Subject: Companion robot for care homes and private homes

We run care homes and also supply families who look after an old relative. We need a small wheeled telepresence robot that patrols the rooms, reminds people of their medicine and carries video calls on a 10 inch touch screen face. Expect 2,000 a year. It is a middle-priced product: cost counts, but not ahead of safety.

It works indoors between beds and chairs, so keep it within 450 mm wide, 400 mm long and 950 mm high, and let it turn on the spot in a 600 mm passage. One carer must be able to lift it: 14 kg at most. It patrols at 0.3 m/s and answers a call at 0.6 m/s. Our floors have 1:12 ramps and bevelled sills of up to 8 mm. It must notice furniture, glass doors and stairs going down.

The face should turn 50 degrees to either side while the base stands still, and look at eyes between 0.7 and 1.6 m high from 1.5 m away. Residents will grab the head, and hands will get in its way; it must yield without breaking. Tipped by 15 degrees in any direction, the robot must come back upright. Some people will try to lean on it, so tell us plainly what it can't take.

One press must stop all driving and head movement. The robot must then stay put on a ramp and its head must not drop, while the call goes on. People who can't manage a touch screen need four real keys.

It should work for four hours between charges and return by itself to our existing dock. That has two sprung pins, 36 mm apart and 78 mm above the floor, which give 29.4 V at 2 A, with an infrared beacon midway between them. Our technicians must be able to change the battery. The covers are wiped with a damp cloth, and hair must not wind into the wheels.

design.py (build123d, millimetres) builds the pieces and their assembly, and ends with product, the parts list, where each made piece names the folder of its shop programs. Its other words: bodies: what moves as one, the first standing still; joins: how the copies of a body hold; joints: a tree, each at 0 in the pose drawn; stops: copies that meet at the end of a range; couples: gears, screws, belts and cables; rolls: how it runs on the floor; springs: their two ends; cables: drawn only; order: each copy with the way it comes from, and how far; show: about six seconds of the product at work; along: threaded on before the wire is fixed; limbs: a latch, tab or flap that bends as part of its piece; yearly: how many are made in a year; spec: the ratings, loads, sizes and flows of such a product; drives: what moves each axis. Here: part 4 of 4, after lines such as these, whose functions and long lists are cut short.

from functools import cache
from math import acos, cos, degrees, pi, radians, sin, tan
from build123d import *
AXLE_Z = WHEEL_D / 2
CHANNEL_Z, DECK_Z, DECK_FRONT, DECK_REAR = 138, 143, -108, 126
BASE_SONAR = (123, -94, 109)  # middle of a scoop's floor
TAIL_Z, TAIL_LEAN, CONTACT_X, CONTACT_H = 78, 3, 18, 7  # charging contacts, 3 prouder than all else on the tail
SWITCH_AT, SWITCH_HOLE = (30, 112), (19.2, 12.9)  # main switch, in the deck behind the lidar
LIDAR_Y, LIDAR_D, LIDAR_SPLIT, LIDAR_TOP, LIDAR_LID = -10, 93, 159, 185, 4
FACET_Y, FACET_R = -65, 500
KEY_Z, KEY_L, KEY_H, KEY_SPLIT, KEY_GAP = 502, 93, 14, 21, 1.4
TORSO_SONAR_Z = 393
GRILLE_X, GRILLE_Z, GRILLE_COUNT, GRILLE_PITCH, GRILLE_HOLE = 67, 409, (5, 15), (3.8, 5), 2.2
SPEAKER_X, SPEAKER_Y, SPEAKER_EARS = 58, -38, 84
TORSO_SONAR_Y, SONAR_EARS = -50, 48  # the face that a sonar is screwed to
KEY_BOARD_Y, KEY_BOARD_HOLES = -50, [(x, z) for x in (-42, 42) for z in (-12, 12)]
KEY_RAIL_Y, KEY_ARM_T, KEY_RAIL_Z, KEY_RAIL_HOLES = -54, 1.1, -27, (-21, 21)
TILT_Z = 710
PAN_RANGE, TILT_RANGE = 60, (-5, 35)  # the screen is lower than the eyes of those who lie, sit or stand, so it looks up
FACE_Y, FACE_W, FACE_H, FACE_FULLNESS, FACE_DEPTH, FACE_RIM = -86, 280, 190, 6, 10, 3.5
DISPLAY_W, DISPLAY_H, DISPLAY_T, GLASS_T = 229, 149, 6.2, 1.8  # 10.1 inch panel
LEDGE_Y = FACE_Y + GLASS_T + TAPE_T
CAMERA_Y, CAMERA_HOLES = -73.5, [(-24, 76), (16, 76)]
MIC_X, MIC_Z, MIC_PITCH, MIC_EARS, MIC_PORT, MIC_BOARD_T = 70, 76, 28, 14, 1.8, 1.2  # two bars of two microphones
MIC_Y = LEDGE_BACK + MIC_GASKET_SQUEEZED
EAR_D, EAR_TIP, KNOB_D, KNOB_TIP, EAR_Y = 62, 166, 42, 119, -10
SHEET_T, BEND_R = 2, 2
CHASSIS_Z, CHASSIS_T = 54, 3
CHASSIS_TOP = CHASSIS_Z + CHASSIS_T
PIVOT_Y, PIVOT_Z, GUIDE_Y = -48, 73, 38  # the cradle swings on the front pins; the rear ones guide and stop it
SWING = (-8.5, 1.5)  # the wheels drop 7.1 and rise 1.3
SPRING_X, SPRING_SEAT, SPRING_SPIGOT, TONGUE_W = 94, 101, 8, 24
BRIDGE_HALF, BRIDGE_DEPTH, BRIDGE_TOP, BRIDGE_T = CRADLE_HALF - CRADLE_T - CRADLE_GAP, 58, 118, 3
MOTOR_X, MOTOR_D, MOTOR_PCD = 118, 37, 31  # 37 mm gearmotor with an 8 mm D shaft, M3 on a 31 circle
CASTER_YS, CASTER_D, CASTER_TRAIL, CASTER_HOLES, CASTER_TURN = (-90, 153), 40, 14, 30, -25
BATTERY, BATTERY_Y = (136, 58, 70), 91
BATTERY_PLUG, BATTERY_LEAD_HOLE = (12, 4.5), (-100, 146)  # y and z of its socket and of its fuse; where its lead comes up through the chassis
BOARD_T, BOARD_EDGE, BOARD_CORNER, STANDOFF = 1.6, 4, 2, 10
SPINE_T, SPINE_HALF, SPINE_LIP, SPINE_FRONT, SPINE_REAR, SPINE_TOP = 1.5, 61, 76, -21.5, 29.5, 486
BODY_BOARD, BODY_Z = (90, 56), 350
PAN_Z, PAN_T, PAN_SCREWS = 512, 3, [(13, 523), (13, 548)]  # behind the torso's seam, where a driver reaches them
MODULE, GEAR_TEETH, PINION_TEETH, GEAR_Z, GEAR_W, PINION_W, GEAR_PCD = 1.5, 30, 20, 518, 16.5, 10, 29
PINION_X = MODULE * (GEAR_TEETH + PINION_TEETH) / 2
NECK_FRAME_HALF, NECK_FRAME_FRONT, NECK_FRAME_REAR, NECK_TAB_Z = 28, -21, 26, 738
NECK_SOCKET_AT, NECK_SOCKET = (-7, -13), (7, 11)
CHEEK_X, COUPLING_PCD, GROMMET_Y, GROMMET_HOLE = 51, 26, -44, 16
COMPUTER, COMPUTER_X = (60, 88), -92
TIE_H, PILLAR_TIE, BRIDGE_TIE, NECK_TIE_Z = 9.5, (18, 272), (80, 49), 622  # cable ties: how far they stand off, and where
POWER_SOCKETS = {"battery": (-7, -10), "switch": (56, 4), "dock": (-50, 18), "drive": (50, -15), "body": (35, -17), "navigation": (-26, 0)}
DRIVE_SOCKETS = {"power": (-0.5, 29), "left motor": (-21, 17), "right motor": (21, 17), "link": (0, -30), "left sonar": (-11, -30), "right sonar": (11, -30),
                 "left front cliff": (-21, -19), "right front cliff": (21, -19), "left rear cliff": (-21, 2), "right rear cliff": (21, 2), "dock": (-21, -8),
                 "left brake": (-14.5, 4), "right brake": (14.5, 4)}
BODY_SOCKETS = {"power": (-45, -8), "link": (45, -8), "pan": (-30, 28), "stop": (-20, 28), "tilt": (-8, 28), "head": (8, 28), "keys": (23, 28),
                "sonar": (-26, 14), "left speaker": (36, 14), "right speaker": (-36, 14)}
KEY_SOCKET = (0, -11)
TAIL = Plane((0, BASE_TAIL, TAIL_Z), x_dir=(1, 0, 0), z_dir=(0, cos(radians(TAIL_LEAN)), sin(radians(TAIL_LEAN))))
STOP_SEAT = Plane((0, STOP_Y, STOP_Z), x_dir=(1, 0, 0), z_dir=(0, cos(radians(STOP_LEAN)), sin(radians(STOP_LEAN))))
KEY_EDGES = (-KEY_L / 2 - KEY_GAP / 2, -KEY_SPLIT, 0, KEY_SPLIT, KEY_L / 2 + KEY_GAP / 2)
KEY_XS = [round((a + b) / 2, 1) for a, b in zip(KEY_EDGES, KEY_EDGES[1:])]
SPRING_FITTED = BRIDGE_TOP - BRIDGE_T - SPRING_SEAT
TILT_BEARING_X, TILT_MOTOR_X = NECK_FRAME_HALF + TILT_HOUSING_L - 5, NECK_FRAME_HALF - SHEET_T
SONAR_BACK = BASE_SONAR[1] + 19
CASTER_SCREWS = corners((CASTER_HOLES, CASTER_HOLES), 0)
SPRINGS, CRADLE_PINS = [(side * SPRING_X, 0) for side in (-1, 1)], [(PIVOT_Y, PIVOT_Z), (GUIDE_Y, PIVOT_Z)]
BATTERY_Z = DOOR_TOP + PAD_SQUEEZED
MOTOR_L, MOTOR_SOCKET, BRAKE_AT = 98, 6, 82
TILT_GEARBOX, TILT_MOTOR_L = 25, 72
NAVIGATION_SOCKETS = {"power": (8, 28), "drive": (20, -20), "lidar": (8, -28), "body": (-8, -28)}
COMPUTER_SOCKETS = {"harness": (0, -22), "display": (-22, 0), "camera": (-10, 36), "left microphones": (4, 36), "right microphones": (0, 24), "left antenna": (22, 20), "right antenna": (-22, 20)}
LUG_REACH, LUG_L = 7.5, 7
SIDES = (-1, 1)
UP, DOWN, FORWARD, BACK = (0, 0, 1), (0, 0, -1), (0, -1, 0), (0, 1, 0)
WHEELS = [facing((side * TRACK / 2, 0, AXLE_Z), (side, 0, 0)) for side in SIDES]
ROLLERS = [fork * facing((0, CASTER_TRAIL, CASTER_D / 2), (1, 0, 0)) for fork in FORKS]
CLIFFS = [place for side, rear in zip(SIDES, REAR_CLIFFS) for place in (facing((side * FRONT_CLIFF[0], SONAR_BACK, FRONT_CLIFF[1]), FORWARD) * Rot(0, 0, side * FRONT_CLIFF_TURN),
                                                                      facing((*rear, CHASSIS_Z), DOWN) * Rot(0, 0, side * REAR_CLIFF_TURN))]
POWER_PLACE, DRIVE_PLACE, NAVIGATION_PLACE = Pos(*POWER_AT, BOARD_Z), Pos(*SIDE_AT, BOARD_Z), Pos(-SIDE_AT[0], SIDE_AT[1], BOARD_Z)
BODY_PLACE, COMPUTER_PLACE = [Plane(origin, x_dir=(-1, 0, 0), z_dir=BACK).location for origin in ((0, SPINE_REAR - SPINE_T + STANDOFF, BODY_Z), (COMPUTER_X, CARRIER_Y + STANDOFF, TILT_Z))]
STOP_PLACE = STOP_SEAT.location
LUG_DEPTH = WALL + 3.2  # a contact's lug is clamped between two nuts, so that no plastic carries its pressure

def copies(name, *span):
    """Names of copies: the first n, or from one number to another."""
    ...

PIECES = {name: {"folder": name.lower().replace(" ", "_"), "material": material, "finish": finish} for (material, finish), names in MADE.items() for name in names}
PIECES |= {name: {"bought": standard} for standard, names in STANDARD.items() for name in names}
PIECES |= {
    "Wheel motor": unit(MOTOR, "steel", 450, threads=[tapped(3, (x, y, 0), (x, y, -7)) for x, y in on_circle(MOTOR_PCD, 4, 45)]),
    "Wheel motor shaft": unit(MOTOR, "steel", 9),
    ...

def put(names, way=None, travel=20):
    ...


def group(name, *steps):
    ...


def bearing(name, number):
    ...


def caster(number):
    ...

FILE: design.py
def wheel_drive(n):
    """The steps that build the left (1) or right (2) wheel drive."""
    out, inward = (SIDES[n - 1], 0, 0), (-SIDES[n - 1], 0, 0)
    return group(f"drive {n}", put(f"Wheel housing-{n}"), put(bearing("Wheel", 2 * n - 1), inward, 35), put(f"Bearing spacer-{n}", out, 25), put(bearing("Wheel", 2 * n), out), put(f"Wheel shaft-{n}", inward, 70),
                 put([f"Wheel motor-{n}", f"Wheel motor shaft-{n}"], inward, 25), put(f"Set screw-{n}", (0, 0, SIDES[n - 1]), 25), put(copies("Motor screw", 4 * n - 3, 4 * n), out, 55))


def drive_fitting(n):
    out = (SIDES[n - 1], 0, 0)
    return [wheel_drive(n), put(f"@drive {n}", out, 160), put(copies("Housing screw", 4 * n - 3, 4 * n), out, 50), put(f"Wheel well-{n}", out, 70), put(copies("Well screw", 2 * n - 1, 2 * n), out, 50)]


def wheel_fitting(n):
    out = (SIDES[n - 1], 0, 0)
    return [group(f"wheel {n}", put(f"Wheel hub-{n}"), put(f"Wheel-{n}", out, 40), {"put": [f"Tyre-{n}"], "in_place": "poured"}),
            put(f"@wheel {n}", out, 50), put(f"Hub cap-{n}", out), put(f"Wheel washer-{n}", out), put(f"Wheel screw-{n}", out)]


LEFT, RIGHT, TAIL_OUT, TAIL_IN = (-1, 0, 0), (1, 0, 0), tuple(TAIL.z_dir), tuple(-TAIL.z_dir)
BRIDGE_STEPS = [
    put("Axle bridge-1"), put(copies("Frame nut", 4) + copies("Tie mount", 4, 5) + copies("Spring spigot", 2), UP), put(copies("Cradle nut", 2), RIGHT), put(copies("Cradle nut", 3, 4), LEFT),
    group("cradle", put("Axle cradle-1"), put(copies("Spring spigot", 3, 4), DOWN), put(copies("Cradle bush", 2), RIGHT), put(copies("Cradle bush", 3, 4), LEFT), put(copies("Axle spring", 2), UP)),
    {"put": ["@cradle"], "path": [[0, 0, -6], [0, -130, 0]]},
    *[put(copies(f"Cradle {part}", first, first + 1), out) for first, out in ((1, LEFT), (3, RIGHT)) for part in ("pin", "washer", "screw")]]
CHASSIS_UNIT = group(
    "chassis", put("Chassis-1"), put(copies("Chassis nut", 15, 16) + copies("Standoff", 12), DOWN), put(copies("Chassis nut", 14) + copies("Door standoff", 4), UP),
    put("Centre panel-1", FORWARD, 50), put(copies("Panel screw", 4), BACK),
    *[step for n, way in enumerate(2 * (FORWARD, DOWN), 1) for step in (put(f"Cliff sensor-{n}", way), put(copies("Cliff screw", 2 * n - 1, 2 * n), way))],
    put(caster(1), DOWN), put(caster(2), DOWN),
    *[{"put": [f"Caster screw-{n}"], "path": [[0, 0, -8.2], [x, y, 0], [0, 0, -45]]} for n, (x, y) in enumerate(2 * CASTER_SCREWS, 1)],
    put(copies("Sonar", 2), FORWARD), put(copies("Base sonar screw", 4), FORWARD),
    put(["Power board-1", "Drive board-1", "Navigation computer-1"], UP), put(copies("Board screw", 12), UP),
    group("strap", put("Battery strap-1"), put("Foam pad-3", DOWN, 80)), put("@strap", UP, 90), put(copies("Strap screw", 2), UP))
HEAD_UNIT = group(
    "head unit", put("Pan plate-1"), put(copies("Pan plate nut", 2), RIGHT), put(copies("Pan plate nut", 3, 4), LEFT),
    put("Pan housing-1", UP, 30), put(copies("Pan housing screw", 4), UP), put(bearing("Pan", 2), UP),
    put(["Servo-1", "Servo output-1"], DOWN, 40), put(copies("Servo screw", 4), DOWN), put("Pan stop-1", UP), put("Pan stop screw-1", DOWN),
    group("pan clutch", put("Pinion hub-1"), put("Pan tolerance ring-1", UP), put("Pan pinion-1", UP)), put("@pan clutch", UP), put("Pinion washer-1", UP), put("Spline screw-1", UP),
    group("spindle", put("Pan spindle-1"), put("Pan gear-1", DOWN, 60), put(copies("Gear screw", 4), DOWN)),
    # A sleeve through the empty lower seat backs the upper inner ring as the spindle goes in; the lower bearing is then pressed on both rings, with the spindle's table on the anvil.
    put("@spindle", UP, 60), put(bearing("Pan", 1), DOWN), put("Spindle collar-1", DOWN), put("Set screw-3", FORWARD), put("Neck disc-1", UP, 30),
    group("neck frame", put("Neck frame-1"), put("Tie mount-3", RIGHT, 10), put(copies("Neck nut", 2), DOWN, 10)),
    put("@neck frame", UP), put(copies("Neck frame screw", 4), UP), put("Neck socket-1", UP),
    {"put": ["Tilt motor-1", "Tilt motor shaft-1"], "path": [[-16, 0, 0], [0, -50, 0]]},
    {"put": ["Tilt stop-1"], "path": [[3, 0, 0], [0, -60, 0]]},
    put("Tilt housing-1", LEFT), put(copies("Tilt housing screw", 4), LEFT), put(bearing("Tilt", 1), LEFT),
    put("Tilt housing-2", RIGHT), put(copies("Tilt housing screw", 5, 8), RIGHT), put(bearing("Tilt", 2), RIGHT),
    put("Neck cover-1", UP, 200), put(copies("Neck cover screw", 2), UP, 30), put("Shoulder cover-1", UP, 240), put(copies("Shoulder screw", 2), DOWN),
    group("carrier", put("Head carrier-1"), put(copies("Carrier nut", 3), RIGHT), put([*copies("Carrier nut", 4, 6), "Grommet-1"], LEFT, 10),
          put(copies("Carrier nut", 7, 10) + copies("Standoff", 17, 20), FORWARD)),
    group("face", put("Face frame-1"), put(copies("Microphone insert", 4), BACK), put("Glass tape-1", FORWARD), put(["Touch glass-1", "Display-1"], FORWARD), put(["Camera-1", *copies("Antenna", 2)], BACK, 30), put(copies("Face screw", 2), BACK),
          put(copies("Microphone gasket", 4), BACK), put(copies("Microphone bar", 2), BACK), put(copies("Microphone screw", 4), BACK),
          put("@carrier", BACK), put(copies("Face screw", 3, 6), BACK), put("Head computer-1", BACK), put(copies("Board screw", 17, 20), BACK)),
    group("clutch", put("Drive coupling-1"), put("Tolerance ring-1", LEFT), put("Clutch hub-1", LEFT)),
    put("@face", FORWARD, 90), put("Idle coupling-1", LEFT, 40), put(copies("Coupling screw", 3), LEFT), put("@clutch", RIGHT, 40), put(copies("Coupling screw", 4, 6), RIGHT),
    group("head shell", put("Head shell-1"), put("Ear-1", LEFT, 30), put("Ear screw-1", RIGHT), put("Ear-2", RIGHT, 30), put("Ear screw-2", LEFT), put("Crown knob-1", UP, 30), put("Ear screw-3", DOWN)),
    {"put": ["@head shell"], "path": [[0, 30, 0], [0, 0, 4], [0, 140, 0]]}, put(copies("Head shell screw", 4), BACK, 110))
ORDER = [  # the head unit, and the battery with its fuse, each go in and come out again on four screws
    *BRIDGE_STEPS,
    group("base shell", put("Base shell-1"), put(copies("Tail insert", 2), DOWN), put([*copies("Charging contact", 2), "Dock receiver-1"], TAIL_OUT, 25),
          put([*copies("Contact nut", 2), "Receiver nut-1"], TAIL_IN), put(copies("Ring lug", 2), TAIL_IN), put(copies("Contact nut", 3, 4), TAIL_IN)),
    put("@base shell", UP, 150), put(copies("Base shell screw", 4), UP, 30), put(copies("Nose screw", 2), DOWN),
    group("deck", put("Lidar deck-1"), put("Main switch-1", UP, 25)), put("@deck", UP, 130), put(copies("Deck screw", 2), UP), put("Window arch-1", UP, 110),
    group("spine", put("Spine-1"), put(copies("Frame nut", 5, 8), UP), put(copies("Spine nut", 4) + copies("Standoff", 13, 16), FORWARD), put("Tie mount-1", LEFT), put("Tie mount-2", RIGHT),
          put("Body board-1", BACK), put(copies("Board screw", 13, 16), BACK)),
    put("@spine", UP, 160), put(copies("Frame screw", 5, 8), DOWN, 70),
    {"put": ["Lidar base-1", "Lidar turret-1"], "path": [[0, 0, 43], [0, -170, 0]]}, put(copies("Lidar screw", 3), DOWN),
    *drive_fitting(1), *drive_fitting(2),
    CHASSIS_UNIT, put("@chassis", DOWN, 150), put(copies("Frame screw", 4) + copies("Tail screw", 2), DOWN),
    put("Bottom tray-1", DOWN, 70), put(copies("Tray screw", 6), DOWN, 30),
    *wheel_fitting(1), *wheel_fitting(2),
    group("torso front", put("Torso front-1"), put(["Key strip-1", "Sonar-3", *copies("Speaker", 2)], BACK, 70), put(copies("Key screw", 2) + copies("Torso sonar screw", 2) + copies("Speaker screw", 4), BACK),
          put("Key board-1", BACK, 60), put(copies("Key screw", 3, 6), BACK)),
    put("@torso front", FORWARD, 100), put(copies("Torso front screw", 4), BACK),
    HEAD_UNIT, put("@head unit", UP, 140), put(copies("Pan plate screw", 2), LEFT), put(copies("Pan plate screw", 3, 4), RIGHT),
    group("torso rear", put("Torso rear-1"), put("Stop button-1", STOP_SEAT.z_dir, 40), put("Stop button nut-1", -STOP_SEAT.z_dir, 35)),
    put("@torso rear", BACK, 110), put(copies("Torso rear screw", 4), BACK, 70), put(copies("Torso tie screw", 2), BACK, 120),
    put("Battery-1", DOWN, 90), group("door", put("Battery door-1"), put(copies("Foam pad", 2), UP)), put("@door", DOWN), put(copies("Door screw", 4), DOWN),
]


def pressed(names, host):
    return [[name, host, "press"] for name in names]


JOINS = [
    *pressed(copies("Chassis nut", 16) + copies("Standoff", 12) + copies("Door standoff", 4), "Chassis-1"),
    *pressed(copies("Frame nut", 4) + copies("Cradle nut", 4) + copies("Spring spigot", 2), "Axle bridge-1"), *pressed([*copies("Spring spigot", 3, 4), "Cradle bush-1", "Cradle bush-3"], "Axle cradle-1"),
    *pressed(copies("Frame nut", 5, 8) + copies("Spine nut", 4) + copies("Standoff", 13, 16), "Spine-1"), *pressed(copies("Pan plate nut", 4), "Pan plate-1"),
    *pressed(copies("Neck nut", 2), "Neck frame-1"), *pressed(copies("Carrier nut", 10) + copies("Standoff", 17, 20), "Head carrier-1"),
    *pressed(copies("Tail insert", 2), "Base shell-1"), *pressed(copies("Microphone insert", 4), "Face frame-1"),  # knurled, and melted in
    *pressed(["Pinion hub-1", "Pan pinion-1"], "Pan tolerance ring-1"), *pressed(["Clutch hub-1", "Drive coupling-1"], "Tolerance ring-1"),
    *[join for n in (1, 2) for join in pressed(copies("Wheel bearing outer", 2 * n - 1, 2 * n), f"Wheel housing-{n}") + pressed([f"Tilt bearing outer-{n}"], f"Tilt housing-{n}")],
    *pressed(copies("Pan bearing outer", 2), "Pan housing-1"),
    # The inner rings are push fits on journals of their nominal size, held against shoulders by the wheel screw or the collar
    *[join for n in (1, 2) for join in pressed(copies("Wheel bearing inner", 2 * n - 1, 2 * n), f"Wheel shaft-{n}")],
    *pressed(copies("Pan bearing inner", 2), "Pan spindle-1"),  # the tilt bearings' are sliding fits, between the two couplings' shoulders
    *[[f"{outer}-{n}", f"{inner}-{n}", "overmould"] for n in (1, 2) for outer, inner in (("Wheel", "Wheel hub"), ("Tyre", "Wheel"))],
    # Pads, gaskets, tie mounts and antennas are self-adhesive, and the glass's tape on both sides
    *[[f"Foam pad-{n}", host, "glue"] for n, host in enumerate(("Battery door-1", "Battery door-1", "Battery strap-1"), 1)],
    *[[f"Tie mount-{n}", host, "glue"] for n, host in enumerate(("Spine-1", "Spine-1", "Neck frame-1", "Axle bridge-1", "Axle bridge-1"), 1)],
    *[[name, "Face frame-1", "glue"] for name in ("Glass tape-1", *copies("Antenna", 2), *copies("Microphone gasket", 4))], ["Touch glass-1", "Glass tape-1", "glue"],
    ["Main switch-1", "Lidar deck-1", "snap"],  # by two spring clips of its own, which aren't drawn
    ["Grommet-1", "Head carrier-1", "snap"], ["Neck socket-1", "Neck frame-1", "snap"],
]

BODIES = {
    "frame": ["Chassis-1"],
    **{f"{side} wheel": [f"{name}-{n}" for name in ("Wheel", "Wheel hub", "Tyre", "Hub cap", "Wheel washer", "Wheel screw", "Wheel shaft", "Wheel motor shaft", "Set screw", "Bearing spacer")] + copies("Wheel bearing inner", 2 * n - 1, 2 * n)
       for n, side in ((1, "left"), (2, "right"))},
    "cradle": ["Axle cradle-1", "Cradle bush-1", "Cradle bush-3", *copies("Spring spigot", 3, 4),
               *[name for piece, count in (("Wheel housing", 2), ("Wheel motor", 2), ("Wheel bearing outer", 4), ("Motor screw", 8), ("Housing screw", 8)) for name in copies(piece, count)]],
    "front fork": ["Caster fork-1"], "front roller": ["Caster wheel-1"], "rear fork": ["Caster fork-2"], "rear roller": ["Caster wheel-2"],
    "lidar turret": ["Lidar turret-1"],
    "pan pinion": ["Pan pinion-1", "Pinion hub-1", "Pan tolerance ring-1", "Pinion washer-1", "Servo output-1", "Spline screw-1"],
    "neck": ["Pan spindle-1", "Spindle collar-1", "Set screw-3", "Pan gear-1", "Neck disc-1", "Neck frame-1", "Tie mount-3", "Neck cover-1", "Tilt motor-1", "Tilt stop-1", "Neck socket-1",
             *[name for piece, count in (("Pan bearing inner", 2), ("Gear screw", 4), ("Neck frame screw", 4), ("Tilt housing", 2), ("Tilt housing screw", 8),
                                         ("Neck nut", 2), ("Tilt bearing outer", 2), ("Neck cover screw", 2)) for name in copies(piece, count)]],
    "head": ["Head carrier-1", "Face frame-1", "Touch glass-1", "Display-1", "Camera-1", "Head computer-1", "Head shell-1", "Crown knob-1", "Idle coupling-1", "Drive coupling-1",
             "Tilt motor shaft-1", "Clutch hub-1", "Tolerance ring-1", "Grommet-1", "Glass tape-1", *copies("Standoff", 17, 20), *copies("Board screw", 17, 20),
             *[name for piece, count in (("Tilt bearing inner", 2), ("Coupling screw", 6), ("Carrier nut", 10), ("Antenna", 2), ("Face screw", 6), ("Head shell screw", 4), ("Ear", 2), ("Ear screw", 3),
                                         ("Microphone bar", 2), ("Microphone gasket", 4), ("Microphone insert", 4), ("Microphone screw", 4))
               for name in copies(piece, count)]],
}


def hinge(name, on, moves, at, axis, **more):
    return {"name": name, "type": "hinge", "on": on, "moves": moves, "at": list(at), "axis": list(axis), **more}


PAN_RATIO = GEAR_TEETH / PINION_TEETH
KEY_ROOT = KEY_RAIL_Z + 4.5  # where a key's arm leaves the rail
JOINTS = [
    # The wheels drop 4.4 mm at the foot of a 1:12 ramp, and 6.9 while the front caster is on a sill of 10; on a level floor that needs the robot lifted
    hinge("suspension", "frame", "cradle", (0, PIVOT_Y, PIVOT_Z), RIGHT, range=list(SWING), lifted=True),
    *[hinge(f"{side} wheel", "cradle", f"{side} wheel", place.position, RIGHT) for side, place in zip(("left", "right"), WHEELS)],
    *[hinge(f"{end} swivel", "frame", f"{end} fork", (0, y, CHASSIS_Z - 4), UP) for end, y in zip(("front", "rear"), CASTER_YS)],
    *[hinge(f"{end} roller", f"{end} fork", f"{end} roller", place.position, place.z_axis.direction) for end, place in zip(("front", "rear"), ROLLERS)],
    hinge("lidar", "frame", "lidar turret", (0, LIDAR_Y, LIDAR_SPLIT - 5), UP),
    # The level head passes 25 mm or more over the shoulders up to 52 degrees, and 18 at the stops; bowed there it would still clear them by 9. The controller keeps 25 throughout:
    # it bows the head only within 38 degrees, and lifts it by 5 at the stops. The clutch slips at 1.2 N m, which is 16 N at most on a hand on the shoulder, or 7 N on an ear.
    hinge("pan", "frame", "neck", (0, 0, PAN_Z), UP, range=[-PAN_RANGE, PAN_RANGE]),
    hinge("pan pinion", "frame", "pan pinion", (PINION_X, 0, PAN_Z + 2), UP),
    hinge("tilt", "neck", "head", (0, 0, TILT_Z), LEFT, range=list(TILT_RANGE), holds_by=["Tilt motor-1", "Tilt motor shaft-1"]),  # the worm holds the head's 0.6 N m without current; the clutch slips at 2 N m
]


FLOOR_LANE = CHASSIS_TOP + 2


def cable(d, finish, *corners):
    """Straight runs with a bend of four diameters at each corner. A body's name among the corners hands the rest over to that body."""
    body, points = "frame", []
    for corner in corners:
        if isinstance(corner, str):
            body = corner
        else:
            points.append((body, Vector(corner)))
    ways = [(b - a).normalized() for (_, a), (_, b) in zip(points, points[1:])]
    through = [(*points[0], ways[0])]
    for (body, corner), before, after in zip(points[1:], ways, ways[1:]):
        reach = 4 * d * tan(radians(before.get_angle(after)) / 2)
        through += [(body, corner - before * reach, before), (body, corner + after * reach, after)] if reach > 0.1 else [(body, corner, after)]
    through.append((*points[-1], ways[-1]))
    return {"d": d, "finish": finish, "through": [[body, [round(v, 2) for v in point], [round(v, 3) for v in way]] for body, point, way in through]}


def into(place, at, lane, pin=0, mouth=4.5):
    """The last two corners of a cable that comes down from lane, over the board at place, into its socket."""
    return [(place * Pos(at[0] + pin, at[1], BOARD_T + height)).position for height in (lane, mouth)]


def at_edge(name, lead, pin=0):
    """The last two corners of a cable that runs straight for lead into a lying socket of the body board."""
    x, y = BODY_SOCKETS[name]
    way = Vector(0, 1, 0) if y == BODY_BOARD[1] / 2 else Vector(x, 0, 0).normalized()
    return [(BODY_PLACE * Pos(Vector(x + pin, y, BOARD_T + 2.5) + way * run)).position for run in (lead, 0)]


def to_drive(name, lane):
    return into(DRIVE_PLACE, DRIVE_SOCKETS[name], lane)


def to_head(name, lane):
    return into(COMPUTER_PLACE, COMPUTER_SOCKETS[name], lane)


def from_power(name, *run):
    return into(POWER_PLACE, POWER_SOCKETS[name], *run)[::-1]


def from_navigation(name, lane):
    return into(NAVIGATION_PLACE, NAVIGATION_SOCKETS[name], lane)[::-1]


def on_tail(x, depth, rise=0):
    return (TAIL.location * Pos(x, -rise, -depth)).position


def between_motors(x, front, rear):
    """A lane on the chassis that passes between the two motors, so that the lead comes down with the chassis."""
    return [(x, front, FLOOR_LANE), (x, rear, FLOOR_LANE)]


def from_cliff(number, run):
    return [(CLIFFS[number] * Pos(0, 0, -depth)).position for depth in (4.5, run)]


def from_sonar(side):
    return [(side * x, SONAR_BACK - 2, z) for x, z in ((SONAR_PLUG, BASE_SONAR[2]), (100, BASE_SONAR[2]), (84, FLOOR_LANE + 3))] + [(side * 84, -24, FLOOR_LANE)]


def from_front_cliff(side):
    return [*from_cliff(side + 1, 13), (side * 100, -62, FLOOR_LANE), (side * 40, -62, FLOOR_LANE), (side * 20, -28, FLOOR_LANE)]


def stop_lead(side):
    """It hangs in a loop behind the body board, so that it is plugged in while the rear cover stands 200 mm off."""
    tab = [(STOP_PLACE * Pos(3.5 * side, 0, -depth)).position for depth in (29, 37 + side)]
    loop = [(x + shift * side, 58, z) for x, shift, z in ((-16, -1, 390), (-16, -1, 305 - side), (14, 1, 305 - side), (14, 1, 398 + side))]
    return [*tab, (-16 - side, tab[1].Y, tab[1].Z), *loop, *at_edge("stop", 20 + side, -side)]

def up_pillar(side):
    """Through the tie on the axle bridge, and on through the one on the spine."""
    over_bridge = [(side * BRIDGE_TIE[0], BRIDGE_TIE[1] + run, BRIDGE_TOP + TIE_H) for run in (24, -16)]
    return over_bridge + [(side * (SPINE_HALF + TIE_H), PILLAR_TIE[0], z) for z in (210, PILLAR_TIE[1] + 14)]


def to_body(name, lane):
    return into(BODY_PLACE, BODY_SOCKETS[name], lane)


POWER_LEAD, BLACK_LEAD, SIGNAL_LEAD = "red plastic", "black plastic", "grey plastic"
MOTOR_TAIL, BRAKE_X, SONAR_PLUG, ANTENNA_BACK = MOTOR_X - MOTOR_L - 2.5, MOTOR_X - BRAKE_AT, BASE_SONAR[0] - 12.5, LEDGE_Y + 2.4
PACK_PLUG = (BATTERY_Y + BATTERY_PLUG[0], BATTERY_Z + BATTERY_PLUG[1])
LOW_LANE, HIGH_LANE, TILT_PLUG_X = AXLE_Z - MOTOR_SOCKET, AXLE_Z + MOTOR_SOCKET, TILT_MOTOR_X - TILT_GEARBOX / 2
HARNESS_X, MIC_PLUG = SHEET_T - NECK_FRAME_HALF + TIE_H, MIC_Y + MIC_BOARD_T + 2.5
# The battery's lead and those from the chassis to the rest have 150 mm to spare, so that each can be let down; their loops and all plugs aren't drawn
CABLES = [  # all
    # battery, main switch, charging contacts and the power board's three outlets
    cable(4, POWER_LEAD, (-BATTERY[0] / 2 - 2.5, *PACK_PLUG), (BATTERY_LEAD_HOLE[0], *PACK_PLUG), (*BATTERY_LEAD_HOLE, PACK_PLUG[1]), (*BATTERY_LEAD_HOLE, 100), *into(POWER_PLACE, POWER_SOCKETS["battery"], 34, 0, 9)),
    *[cable(2, POWER_LEAD, *[(SWITCH_AT[0] + 3.5 * side, SWITCH_AT[1], DECK_Z - depth) for depth in (17.1, 26)], *into(POWER_PLACE, POWER_SOCKETS["switch"], 51, 2 * side, 9)) for side in SIDES],
    *[cable(1.6, lead, on_tail(side * CONTACT_X, LUG_DEPTH + LUG_L, LUG_REACH), on_tail(side * CONTACT_X, 20, LUG_REACH), *into(POWER_PLACE, POWER_SOCKETS["dock"], 21 - 5 * side, 1.25 * side))
      for side, lead in zip(SIDES, (POWER_LEAD, BLACK_LEAD))],
    cable(4.5, POWER_LEAD, *from_power("drive", 30, 0, 9), *into(DRIVE_PLACE, DRIVE_SOCKETS["power"], 30, 0, 9)),
    cable(3, POWER_LEAD, *from_power("navigation", 27), *into(NAVIGATION_PLACE, NAVIGATION_SOCKETS["power"], 27)),
    cable(3.6, POWER_LEAD, *from_power("body", 38), (80, 128, 106), *up_pillar(1), *at_edge("power", 21)),
    # wheel motors with their encoders, and their brakes
    cable(4, BLACK_LEAD, "cradle", (-MOTOR_TAIL, 0, LOW_LANE), (0, 0, LOW_LANE), "frame", (0, 47, LOW_LANE), (78, 47, AXLE_Z), (78, 70, 78), (78, 89, 96), *to_drive("left motor", 31)),
    cable(4, BLACK_LEAD, "cradle", (MOTOR_TAIL, 0, HIGH_LANE), (0, 0, HIGH_LANE), "frame", (0, 38, HIGH_LANE), (86, 38, AXLE_Z), (86, 56, 88), (104, 84, 100), *to_drive("right motor", 35)),
    *[cable(2, BLACK_LEAD, "cradle", (side * BRAKE_X, 0, AXLE_Z + MOTOR_D / 2), (side * BRAKE_X, 0, 106), "frame", (94 + 6 * side, 56, 109), *to_drive(name, 43)) for side, name in zip(SIDES, ("left brake", "right brake"))],
    # sensors in the base; the front ones' leads pass under the cradle's web
    cable(2, SIGNAL_LEAD, *from_sonar(-1), *between_motors(-4.5, -24, 32), (88, 32, FLOOR_LANE), (98, 32, 86), *to_drive("left sonar", 18)),
    cable(2, SIGNAL_LEAD, *from_sonar(1), *between_motors(4.5, -24, 23), (88, 23, FLOOR_LANE), (108, 28, 104), (108, 66, 100), *to_drive("right sonar", 34)),
    cable(2, SIGNAL_LEAD, *from_front_cliff(-1), *between_motors(-1.5, -28, 29), (60, 29, FLOOR_LANE), (60, 29, 102), (74, 56, 104), *to_drive("left front cliff", 39)),
    cable(2, SIGNAL_LEAD, *from_front_cliff(1), *between_motors(1.5, -28, 26), (82, 26, FLOOR_LANE), (100, 28, 104), (102, 76, 106), *to_drive("right front cliff", 40)),
    cable(2, SIGNAL_LEAD, *from_cliff(1, 52), (-40, 146, 106), (84, 144, 106), (90, 120, 104), *to_drive("left rear cliff", 39)),
    cable(2, SIGNAL_LEAD, *from_cliff(3, 54), *to_drive("right rear cliff", 42)),
    cable(2, SIGNAL_LEAD, on_tail(0, 14), on_tail(0, 25), (0, 169, 106), (58, 141, 110), (92, 134, 112), *to_drive("dock", 48)),
    # lidar and the navigation computer's two links
    cable(2, SIGNAL_LEAD, (0, LIDAR_Y + 45.1, BRIDGE_TOP + 7), (0, 60, BRIDGE_TOP + 7), (-80, 62, 122), *into(NAVIGATION_PLACE, NAVIGATION_SOCKETS["lidar"], 57)),
    cable(2, SIGNAL_LEAD, *from_navigation("drive", 20), (-80, 54, 84), (-56, 54, 66), (88, 54, 66), (104, 48, 80), *to_drive("link", 24)),
    cable(2, SIGNAL_LEAD, *from_navigation("body", 62), *up_pillar(-1), *at_edge("link", 21)),
    # in the torso
    *[cable(1.6, POWER_LEAD, *stop_lead(side)) for side in SIDES],
    *[cable(2, BLACK_LEAD, (side * 50, SPEAKER_Y + 14, GRILLE_Z), (side * 50, -10, GRILLE_Z), (side * 38, 20, 402), (side * 38, 54, 402), *to_body(name, 14)) for side, name in zip(SIDES, ("left speaker", "right speaker"))],
    cable(2, SIGNAL_LEAD, (12.5, TORSO_SONAR_Y + 2, TORSO_SONAR_Z), (25, TORSO_SONAR_Y + 2, TORSO_SONAR_Z), (25, 55, 397), *to_body("sonar", 15)),
    cable(3.6, SIGNAL_LEAD, (0, KEY_BOARD_Y + BOARD_T + 4.5, KEY_Z + KEY_SOCKET[1]), (0, -29, KEY_Z + KEY_SOCKET[1]), (-24, -20, 410), *at_edge("keys", 26)),
    cable(2.4, BLACK_LEAD, (PINION_X, 10, PAN_Z - 27), (PINION_X, 21, PAN_Z - 27), (30, 18, 432), *at_edge("pan", 36)),
    # Up through the spindle, which twists them over 140 mm. One plug of each, 11.2 over the corners at most, passes its 14 mm bore while the neck is open.
    cable(3, BLACK_LEAD, *at_edge("tilt", 22)[::-1], (3.5, 0, 440), "neck", (3.5, 0, 580), (TILT_PLUG_X, 0, 615), (TILT_PLUG_X, 0, TILT_Z - TILT_MOTOR_L - 2.5)),
    cable(4.5, BLACK_LEAD, *at_edge("head", 22)[::-1], (-2, 0, 440), "neck", (-2, 0, 580), (HARNESS_X, 0, NECK_TIE_Z - 12), (HARNESS_X, 0, NECK_TIE_Z + 12), (*NECK_SOCKET_AT, TILT_Z), (*NECK_SOCKET_AT, NECK_TAB_Z - 8)),
    # The head's own lead is plugged in through the neck cover's crown; it arches over to the tilt axis, so that its length doesn't change.
    cable(4, BLACK_LEAD, "neck", (*NECK_SOCKET_AT, NECK_TAB_Z + 8.5), (*NECK_SOCKET_AT, TILT_Z + 62), (-56, -8, TILT_Z + 52), "head", (-72, 0, TILT_Z), (COMPUTER_X, 0, TILT_Z - 16), *to_head("harness", 30)),
    # in the head
    cable(2.5, SIGNAL_LEAD, "head", (-18, FACE_Y + GLASS_T + DISPLAY_T, TILT_Z), (-18, -60, TILT_Z), (-40, GROMMET_Y, TILT_Z), *to_head("display", 18.4)),
    cable(2, SIGNAL_LEAD, "head", (-10, CAMERA_Y + 1.2, TILT_Z + 69), (-10, -56, TILT_Z + 69), (-55, -48, TILT_Z + 42), *to_head("camera", 14)),
    cable(2.5, SIGNAL_LEAD, "head", (-MIC_X, MIC_PLUG, TILT_Z + MIC_Z), (-MIC_X, -42, TILT_Z + MIC_Z), (-92, -42, TILT_Z + 68), *to_head("left microphones", 20)),
    cable(2.5, SIGNAL_LEAD, "head", (MIC_X, MIC_PLUG, TILT_Z + MIC_Z), (MIC_X, -62, TILT_Z + MIC_Z), (-45, -62, TILT_Z + MIC_Z), (-60, -38, TILT_Z + 42), *to_head("right microphones", 24)),
    cable(1.2, BLACK_LEAD, "head", (-122, ANTENNA_BACK, TILT_Z + 60), (-122, -50, TILT_Z + 60), *to_head("left antenna", 12)),
    cable(1.2, BLACK_LEAD, "head", (122, ANTENNA_BACK, TILT_Z + 60), (122, -52, TILT_Z + 60), (90, -52, TILT_Z + 32), (-45, -52, TILT_Z + 32), *to_head("right antenna", 11)),
]

product = {
    "name": "Elder care patrol and video-call robot",
    "yearly": 2000,
    "pieces": PIECES,
    "bodies": BODIES,
    "joins": JOINS,
    "joints": JOINTS,
    # A key's last 0.25 mm is its switch's travel; the switch then takes the finger's force. The board is drawn rigid
    "limbs": [{"name": f"key {n}", "of": "Key strip-1", "box": [[x0, FACET_Y - 10, KEY_ROOT], [x1, KEY_BOARD_Y, KEY_H]], "at": [x, KEY_RAIL_Y + KEY_ARM_T / 2, KEY_Z + KEY_ROOT], "axis": list(LEFT), "range": [0, 1.4]}
              for n, (x0, x, x1) in enumerate(zip(KEY_EDGES, KEY_XS, KEY_EDGES[1:]), 1)],
    "stops": [*[{"joint": "suspension", "at": end, "between": ["Axle cradle-1", "Cradle bush-4"]} for end in SWING],
              *[{"joint": "tilt", "at": end, "between": ["Idle coupling-1", "Tilt stop-1"]} for end in TILT_RANGE],
              *[{"joint": "pan", "at": side * PAN_RANGE, "between": ["Neck disc-1", "Pan stop-1"]} for side in SIDES]],
    # The frame stands on two rigid casters, 76 ahead of the axle and 167 behind; its centre of mass is 13 behind and 234 high. The springs and the drives' own weight put 63 N on the tyres,
    # and leave 30 on the front caster and 22 on the rear. It overturns forward past 21 degrees, which takes 1.7 J. A push of 9 N on the head lifts the tail, and at 10 the braked tyres slide.
    # The stop button takes 10 N, half of what lifts the tail. Braking unloads the trailing arm, so locked wheels slide at 1.8 m/s2 with both casters down; a stop by the motors down a 1:12 ramp asks 1.6, and one by the brakes 1.75.
    "springs": [{"copy": f"Axle spring-{n}", "from": ["cradle", [x, y, SPRING_SEAT]], "to": ["frame", [x, y, SPRING_SEAT + SPRING_FITTED]]} for n, (x, y) in enumerate(SPRINGS, 1)],
    "couples": [{"follows": "pan pinion", "drive": "pan", "ratio": -PAN_RATIO, "between": ["Pan pinion-1", "Pan gear-1"]}],
    # It patrols at 0.3 m/s and brakes at 0.8 m/s2. That stop takes 65 mm with 30 ms of delay, and the front cliff sensors
    # see the floor 80 mm ahead of the caster, 156 ahead of the tyres and outside their track. It reverses at 0.1 m/s: 9 mm to stop, 34 of warning.
    # The full 90 rpm, 0.72 m/s, is for mapped floor without sills or drops. Each wheel's brake holds 0.8 N m; a 1:12 ramp asks 0.37, and the tyres slide at 0.82.
    "drives": [
        *[{"joint": f"{side} wheel", "by": [f"Wheel motor-{n}", f"Wheel motor shaft-{n}"], "rated": 1, "peak": 2.5, "speed": 540, "brake": True} for n, side in ((1, "left"), (2, "right"))],
        {"joint": "pan", "by": ["Servo-1", "Servo output-1"], "rated": 1, "peak": 1.2, "speed": 45},  # the clutch sets the peak
        {"joint": "tilt", "by": ["Tilt motor-1", "Tilt motor shaft-1"], "rated": 1, "peak": 2, "speed": 30},
        {"joint": "lidar", "by": ["Lidar base-1", "Lidar turret-1"], "rated": 0.005, "peak": 0.01, "speed": 2520},
    ],
    "rolls": {"along": list(FORWARD), "wheels": [["left wheel", "Tyre-1"], ["right wheel", "Tyre-2"], ["front roller", "Caster wheel-1"], ["rear roller", "Caster wheel-2"]]},
    # Supply rails
    #   SYSTEM 25.2 V, 7.5 A: battery, its blade fuse and the main switch. Branch fuses: 3 A to the body board, 2 A to the stop button, 2 A to the head.
    #   CHARGE 29.4 V, 2 A: the dock, a separate charger with sprung pins, through the contacts, a 3 A fuse, the charge switch and a diode.
    #   RUN 25.2 V, 1.3 A peak: SYSTEM through the stop button, by the body board; it feeds the head's two drives and the wheel brakes' coils, and holds the power board's relay in.
    #   MOTORS 25.2 V, 5 A peak: SYSTEM through that relay, for the wheel motors alone. A four-core lead takes MOTORS, SYSTEM, RUN and ground to the drive board.
    #   5 V, 1.5 A: the power board's converter, for the navigation computer and the lidar. 5 V, 0.2 A: the drive board's, for encoders and base sensors.
    #   12 V, 1.2 A: the body board's converter, by the head harness; its 3.3 V regulator feeds its controller, the keys, the tilt encoder and the torso sonar.
    #   6 V, 3 A: the body board's second converter, from RUN, for the pan servo alone, which takes 2 A at stall.
    # Drivers and inputs
    #   Wheel motors: one DRV8871 each on the drive board, limited to 2.4 A and cooled by all four copper layers; a six-core lead also carries the encoder.
    #   Wheel brakes: 0.1 A each from RUN, by two-core leads and a low-side switch on the drive board; their springs apply them when that or the stop button opens. The wheel motors can't feed RUN.
    #   Tilt motor: a DRV8871 on the body board, limited to 0.6 A; its six-core lead passes the spindle, with the encoder, which the head computer's inertial unit zeroes.
    #   Pan servo: pulse out and angle in on the body board, by a four-core lead. That inertial unit tells when the clutch has slipped; the servo, with 30 degrees to spare, then centres it against the two stops.
    #   Charging: the power board's controller reads dock and battery volts, charge current and the pack's thermistor, works the charge switch, and reports by the navigation computer's lead.
    #   Base sonars, four cliff sensors, dock receiver: drive board, one lead each. Lidar: navigation computer, which has serial links to drive and body boards.
    #   Stop button: two wires to the body board; it cuts RUN and MOTORS, so the wheels brake and the head stays, and leaves the computers on.
    #   The drive board reads RUN and MOTORS: MOTORS still up at rest without RUN is a welded relay, and it drives no more. Keys and torso sonar: body board.
    #   Display, camera, antennas, and each microphone bar by a four-core lead: head computer. Speakers: its amplifier, by the harness and the body board. There is no fan.
    "cables": CABLES,
    "order": ORDER,
    "show": [
        {"move": {"roll": 400, "lidar": 720}, "seconds": 2},
        {"move": {"pan": 45, "lidar": 1080}, "seconds": 1},
        {"move": {"pan": -45, "tilt": 10, "lidar": 1800}, "seconds": 2},
        {"move": {"pan": 0, "tilt": 30, "lidar": 2160}, "seconds": 1},
        {"move": {"roll": 0, "tilt": 0, "lidar": 2880}, "seconds": 1.5},
    ],
    "spec": {"grams": 12000, "size": [388, None, TILT_Z + KNOB_TIP], "volts": 25.2, "watts": 28, "run_hours": 4},
}
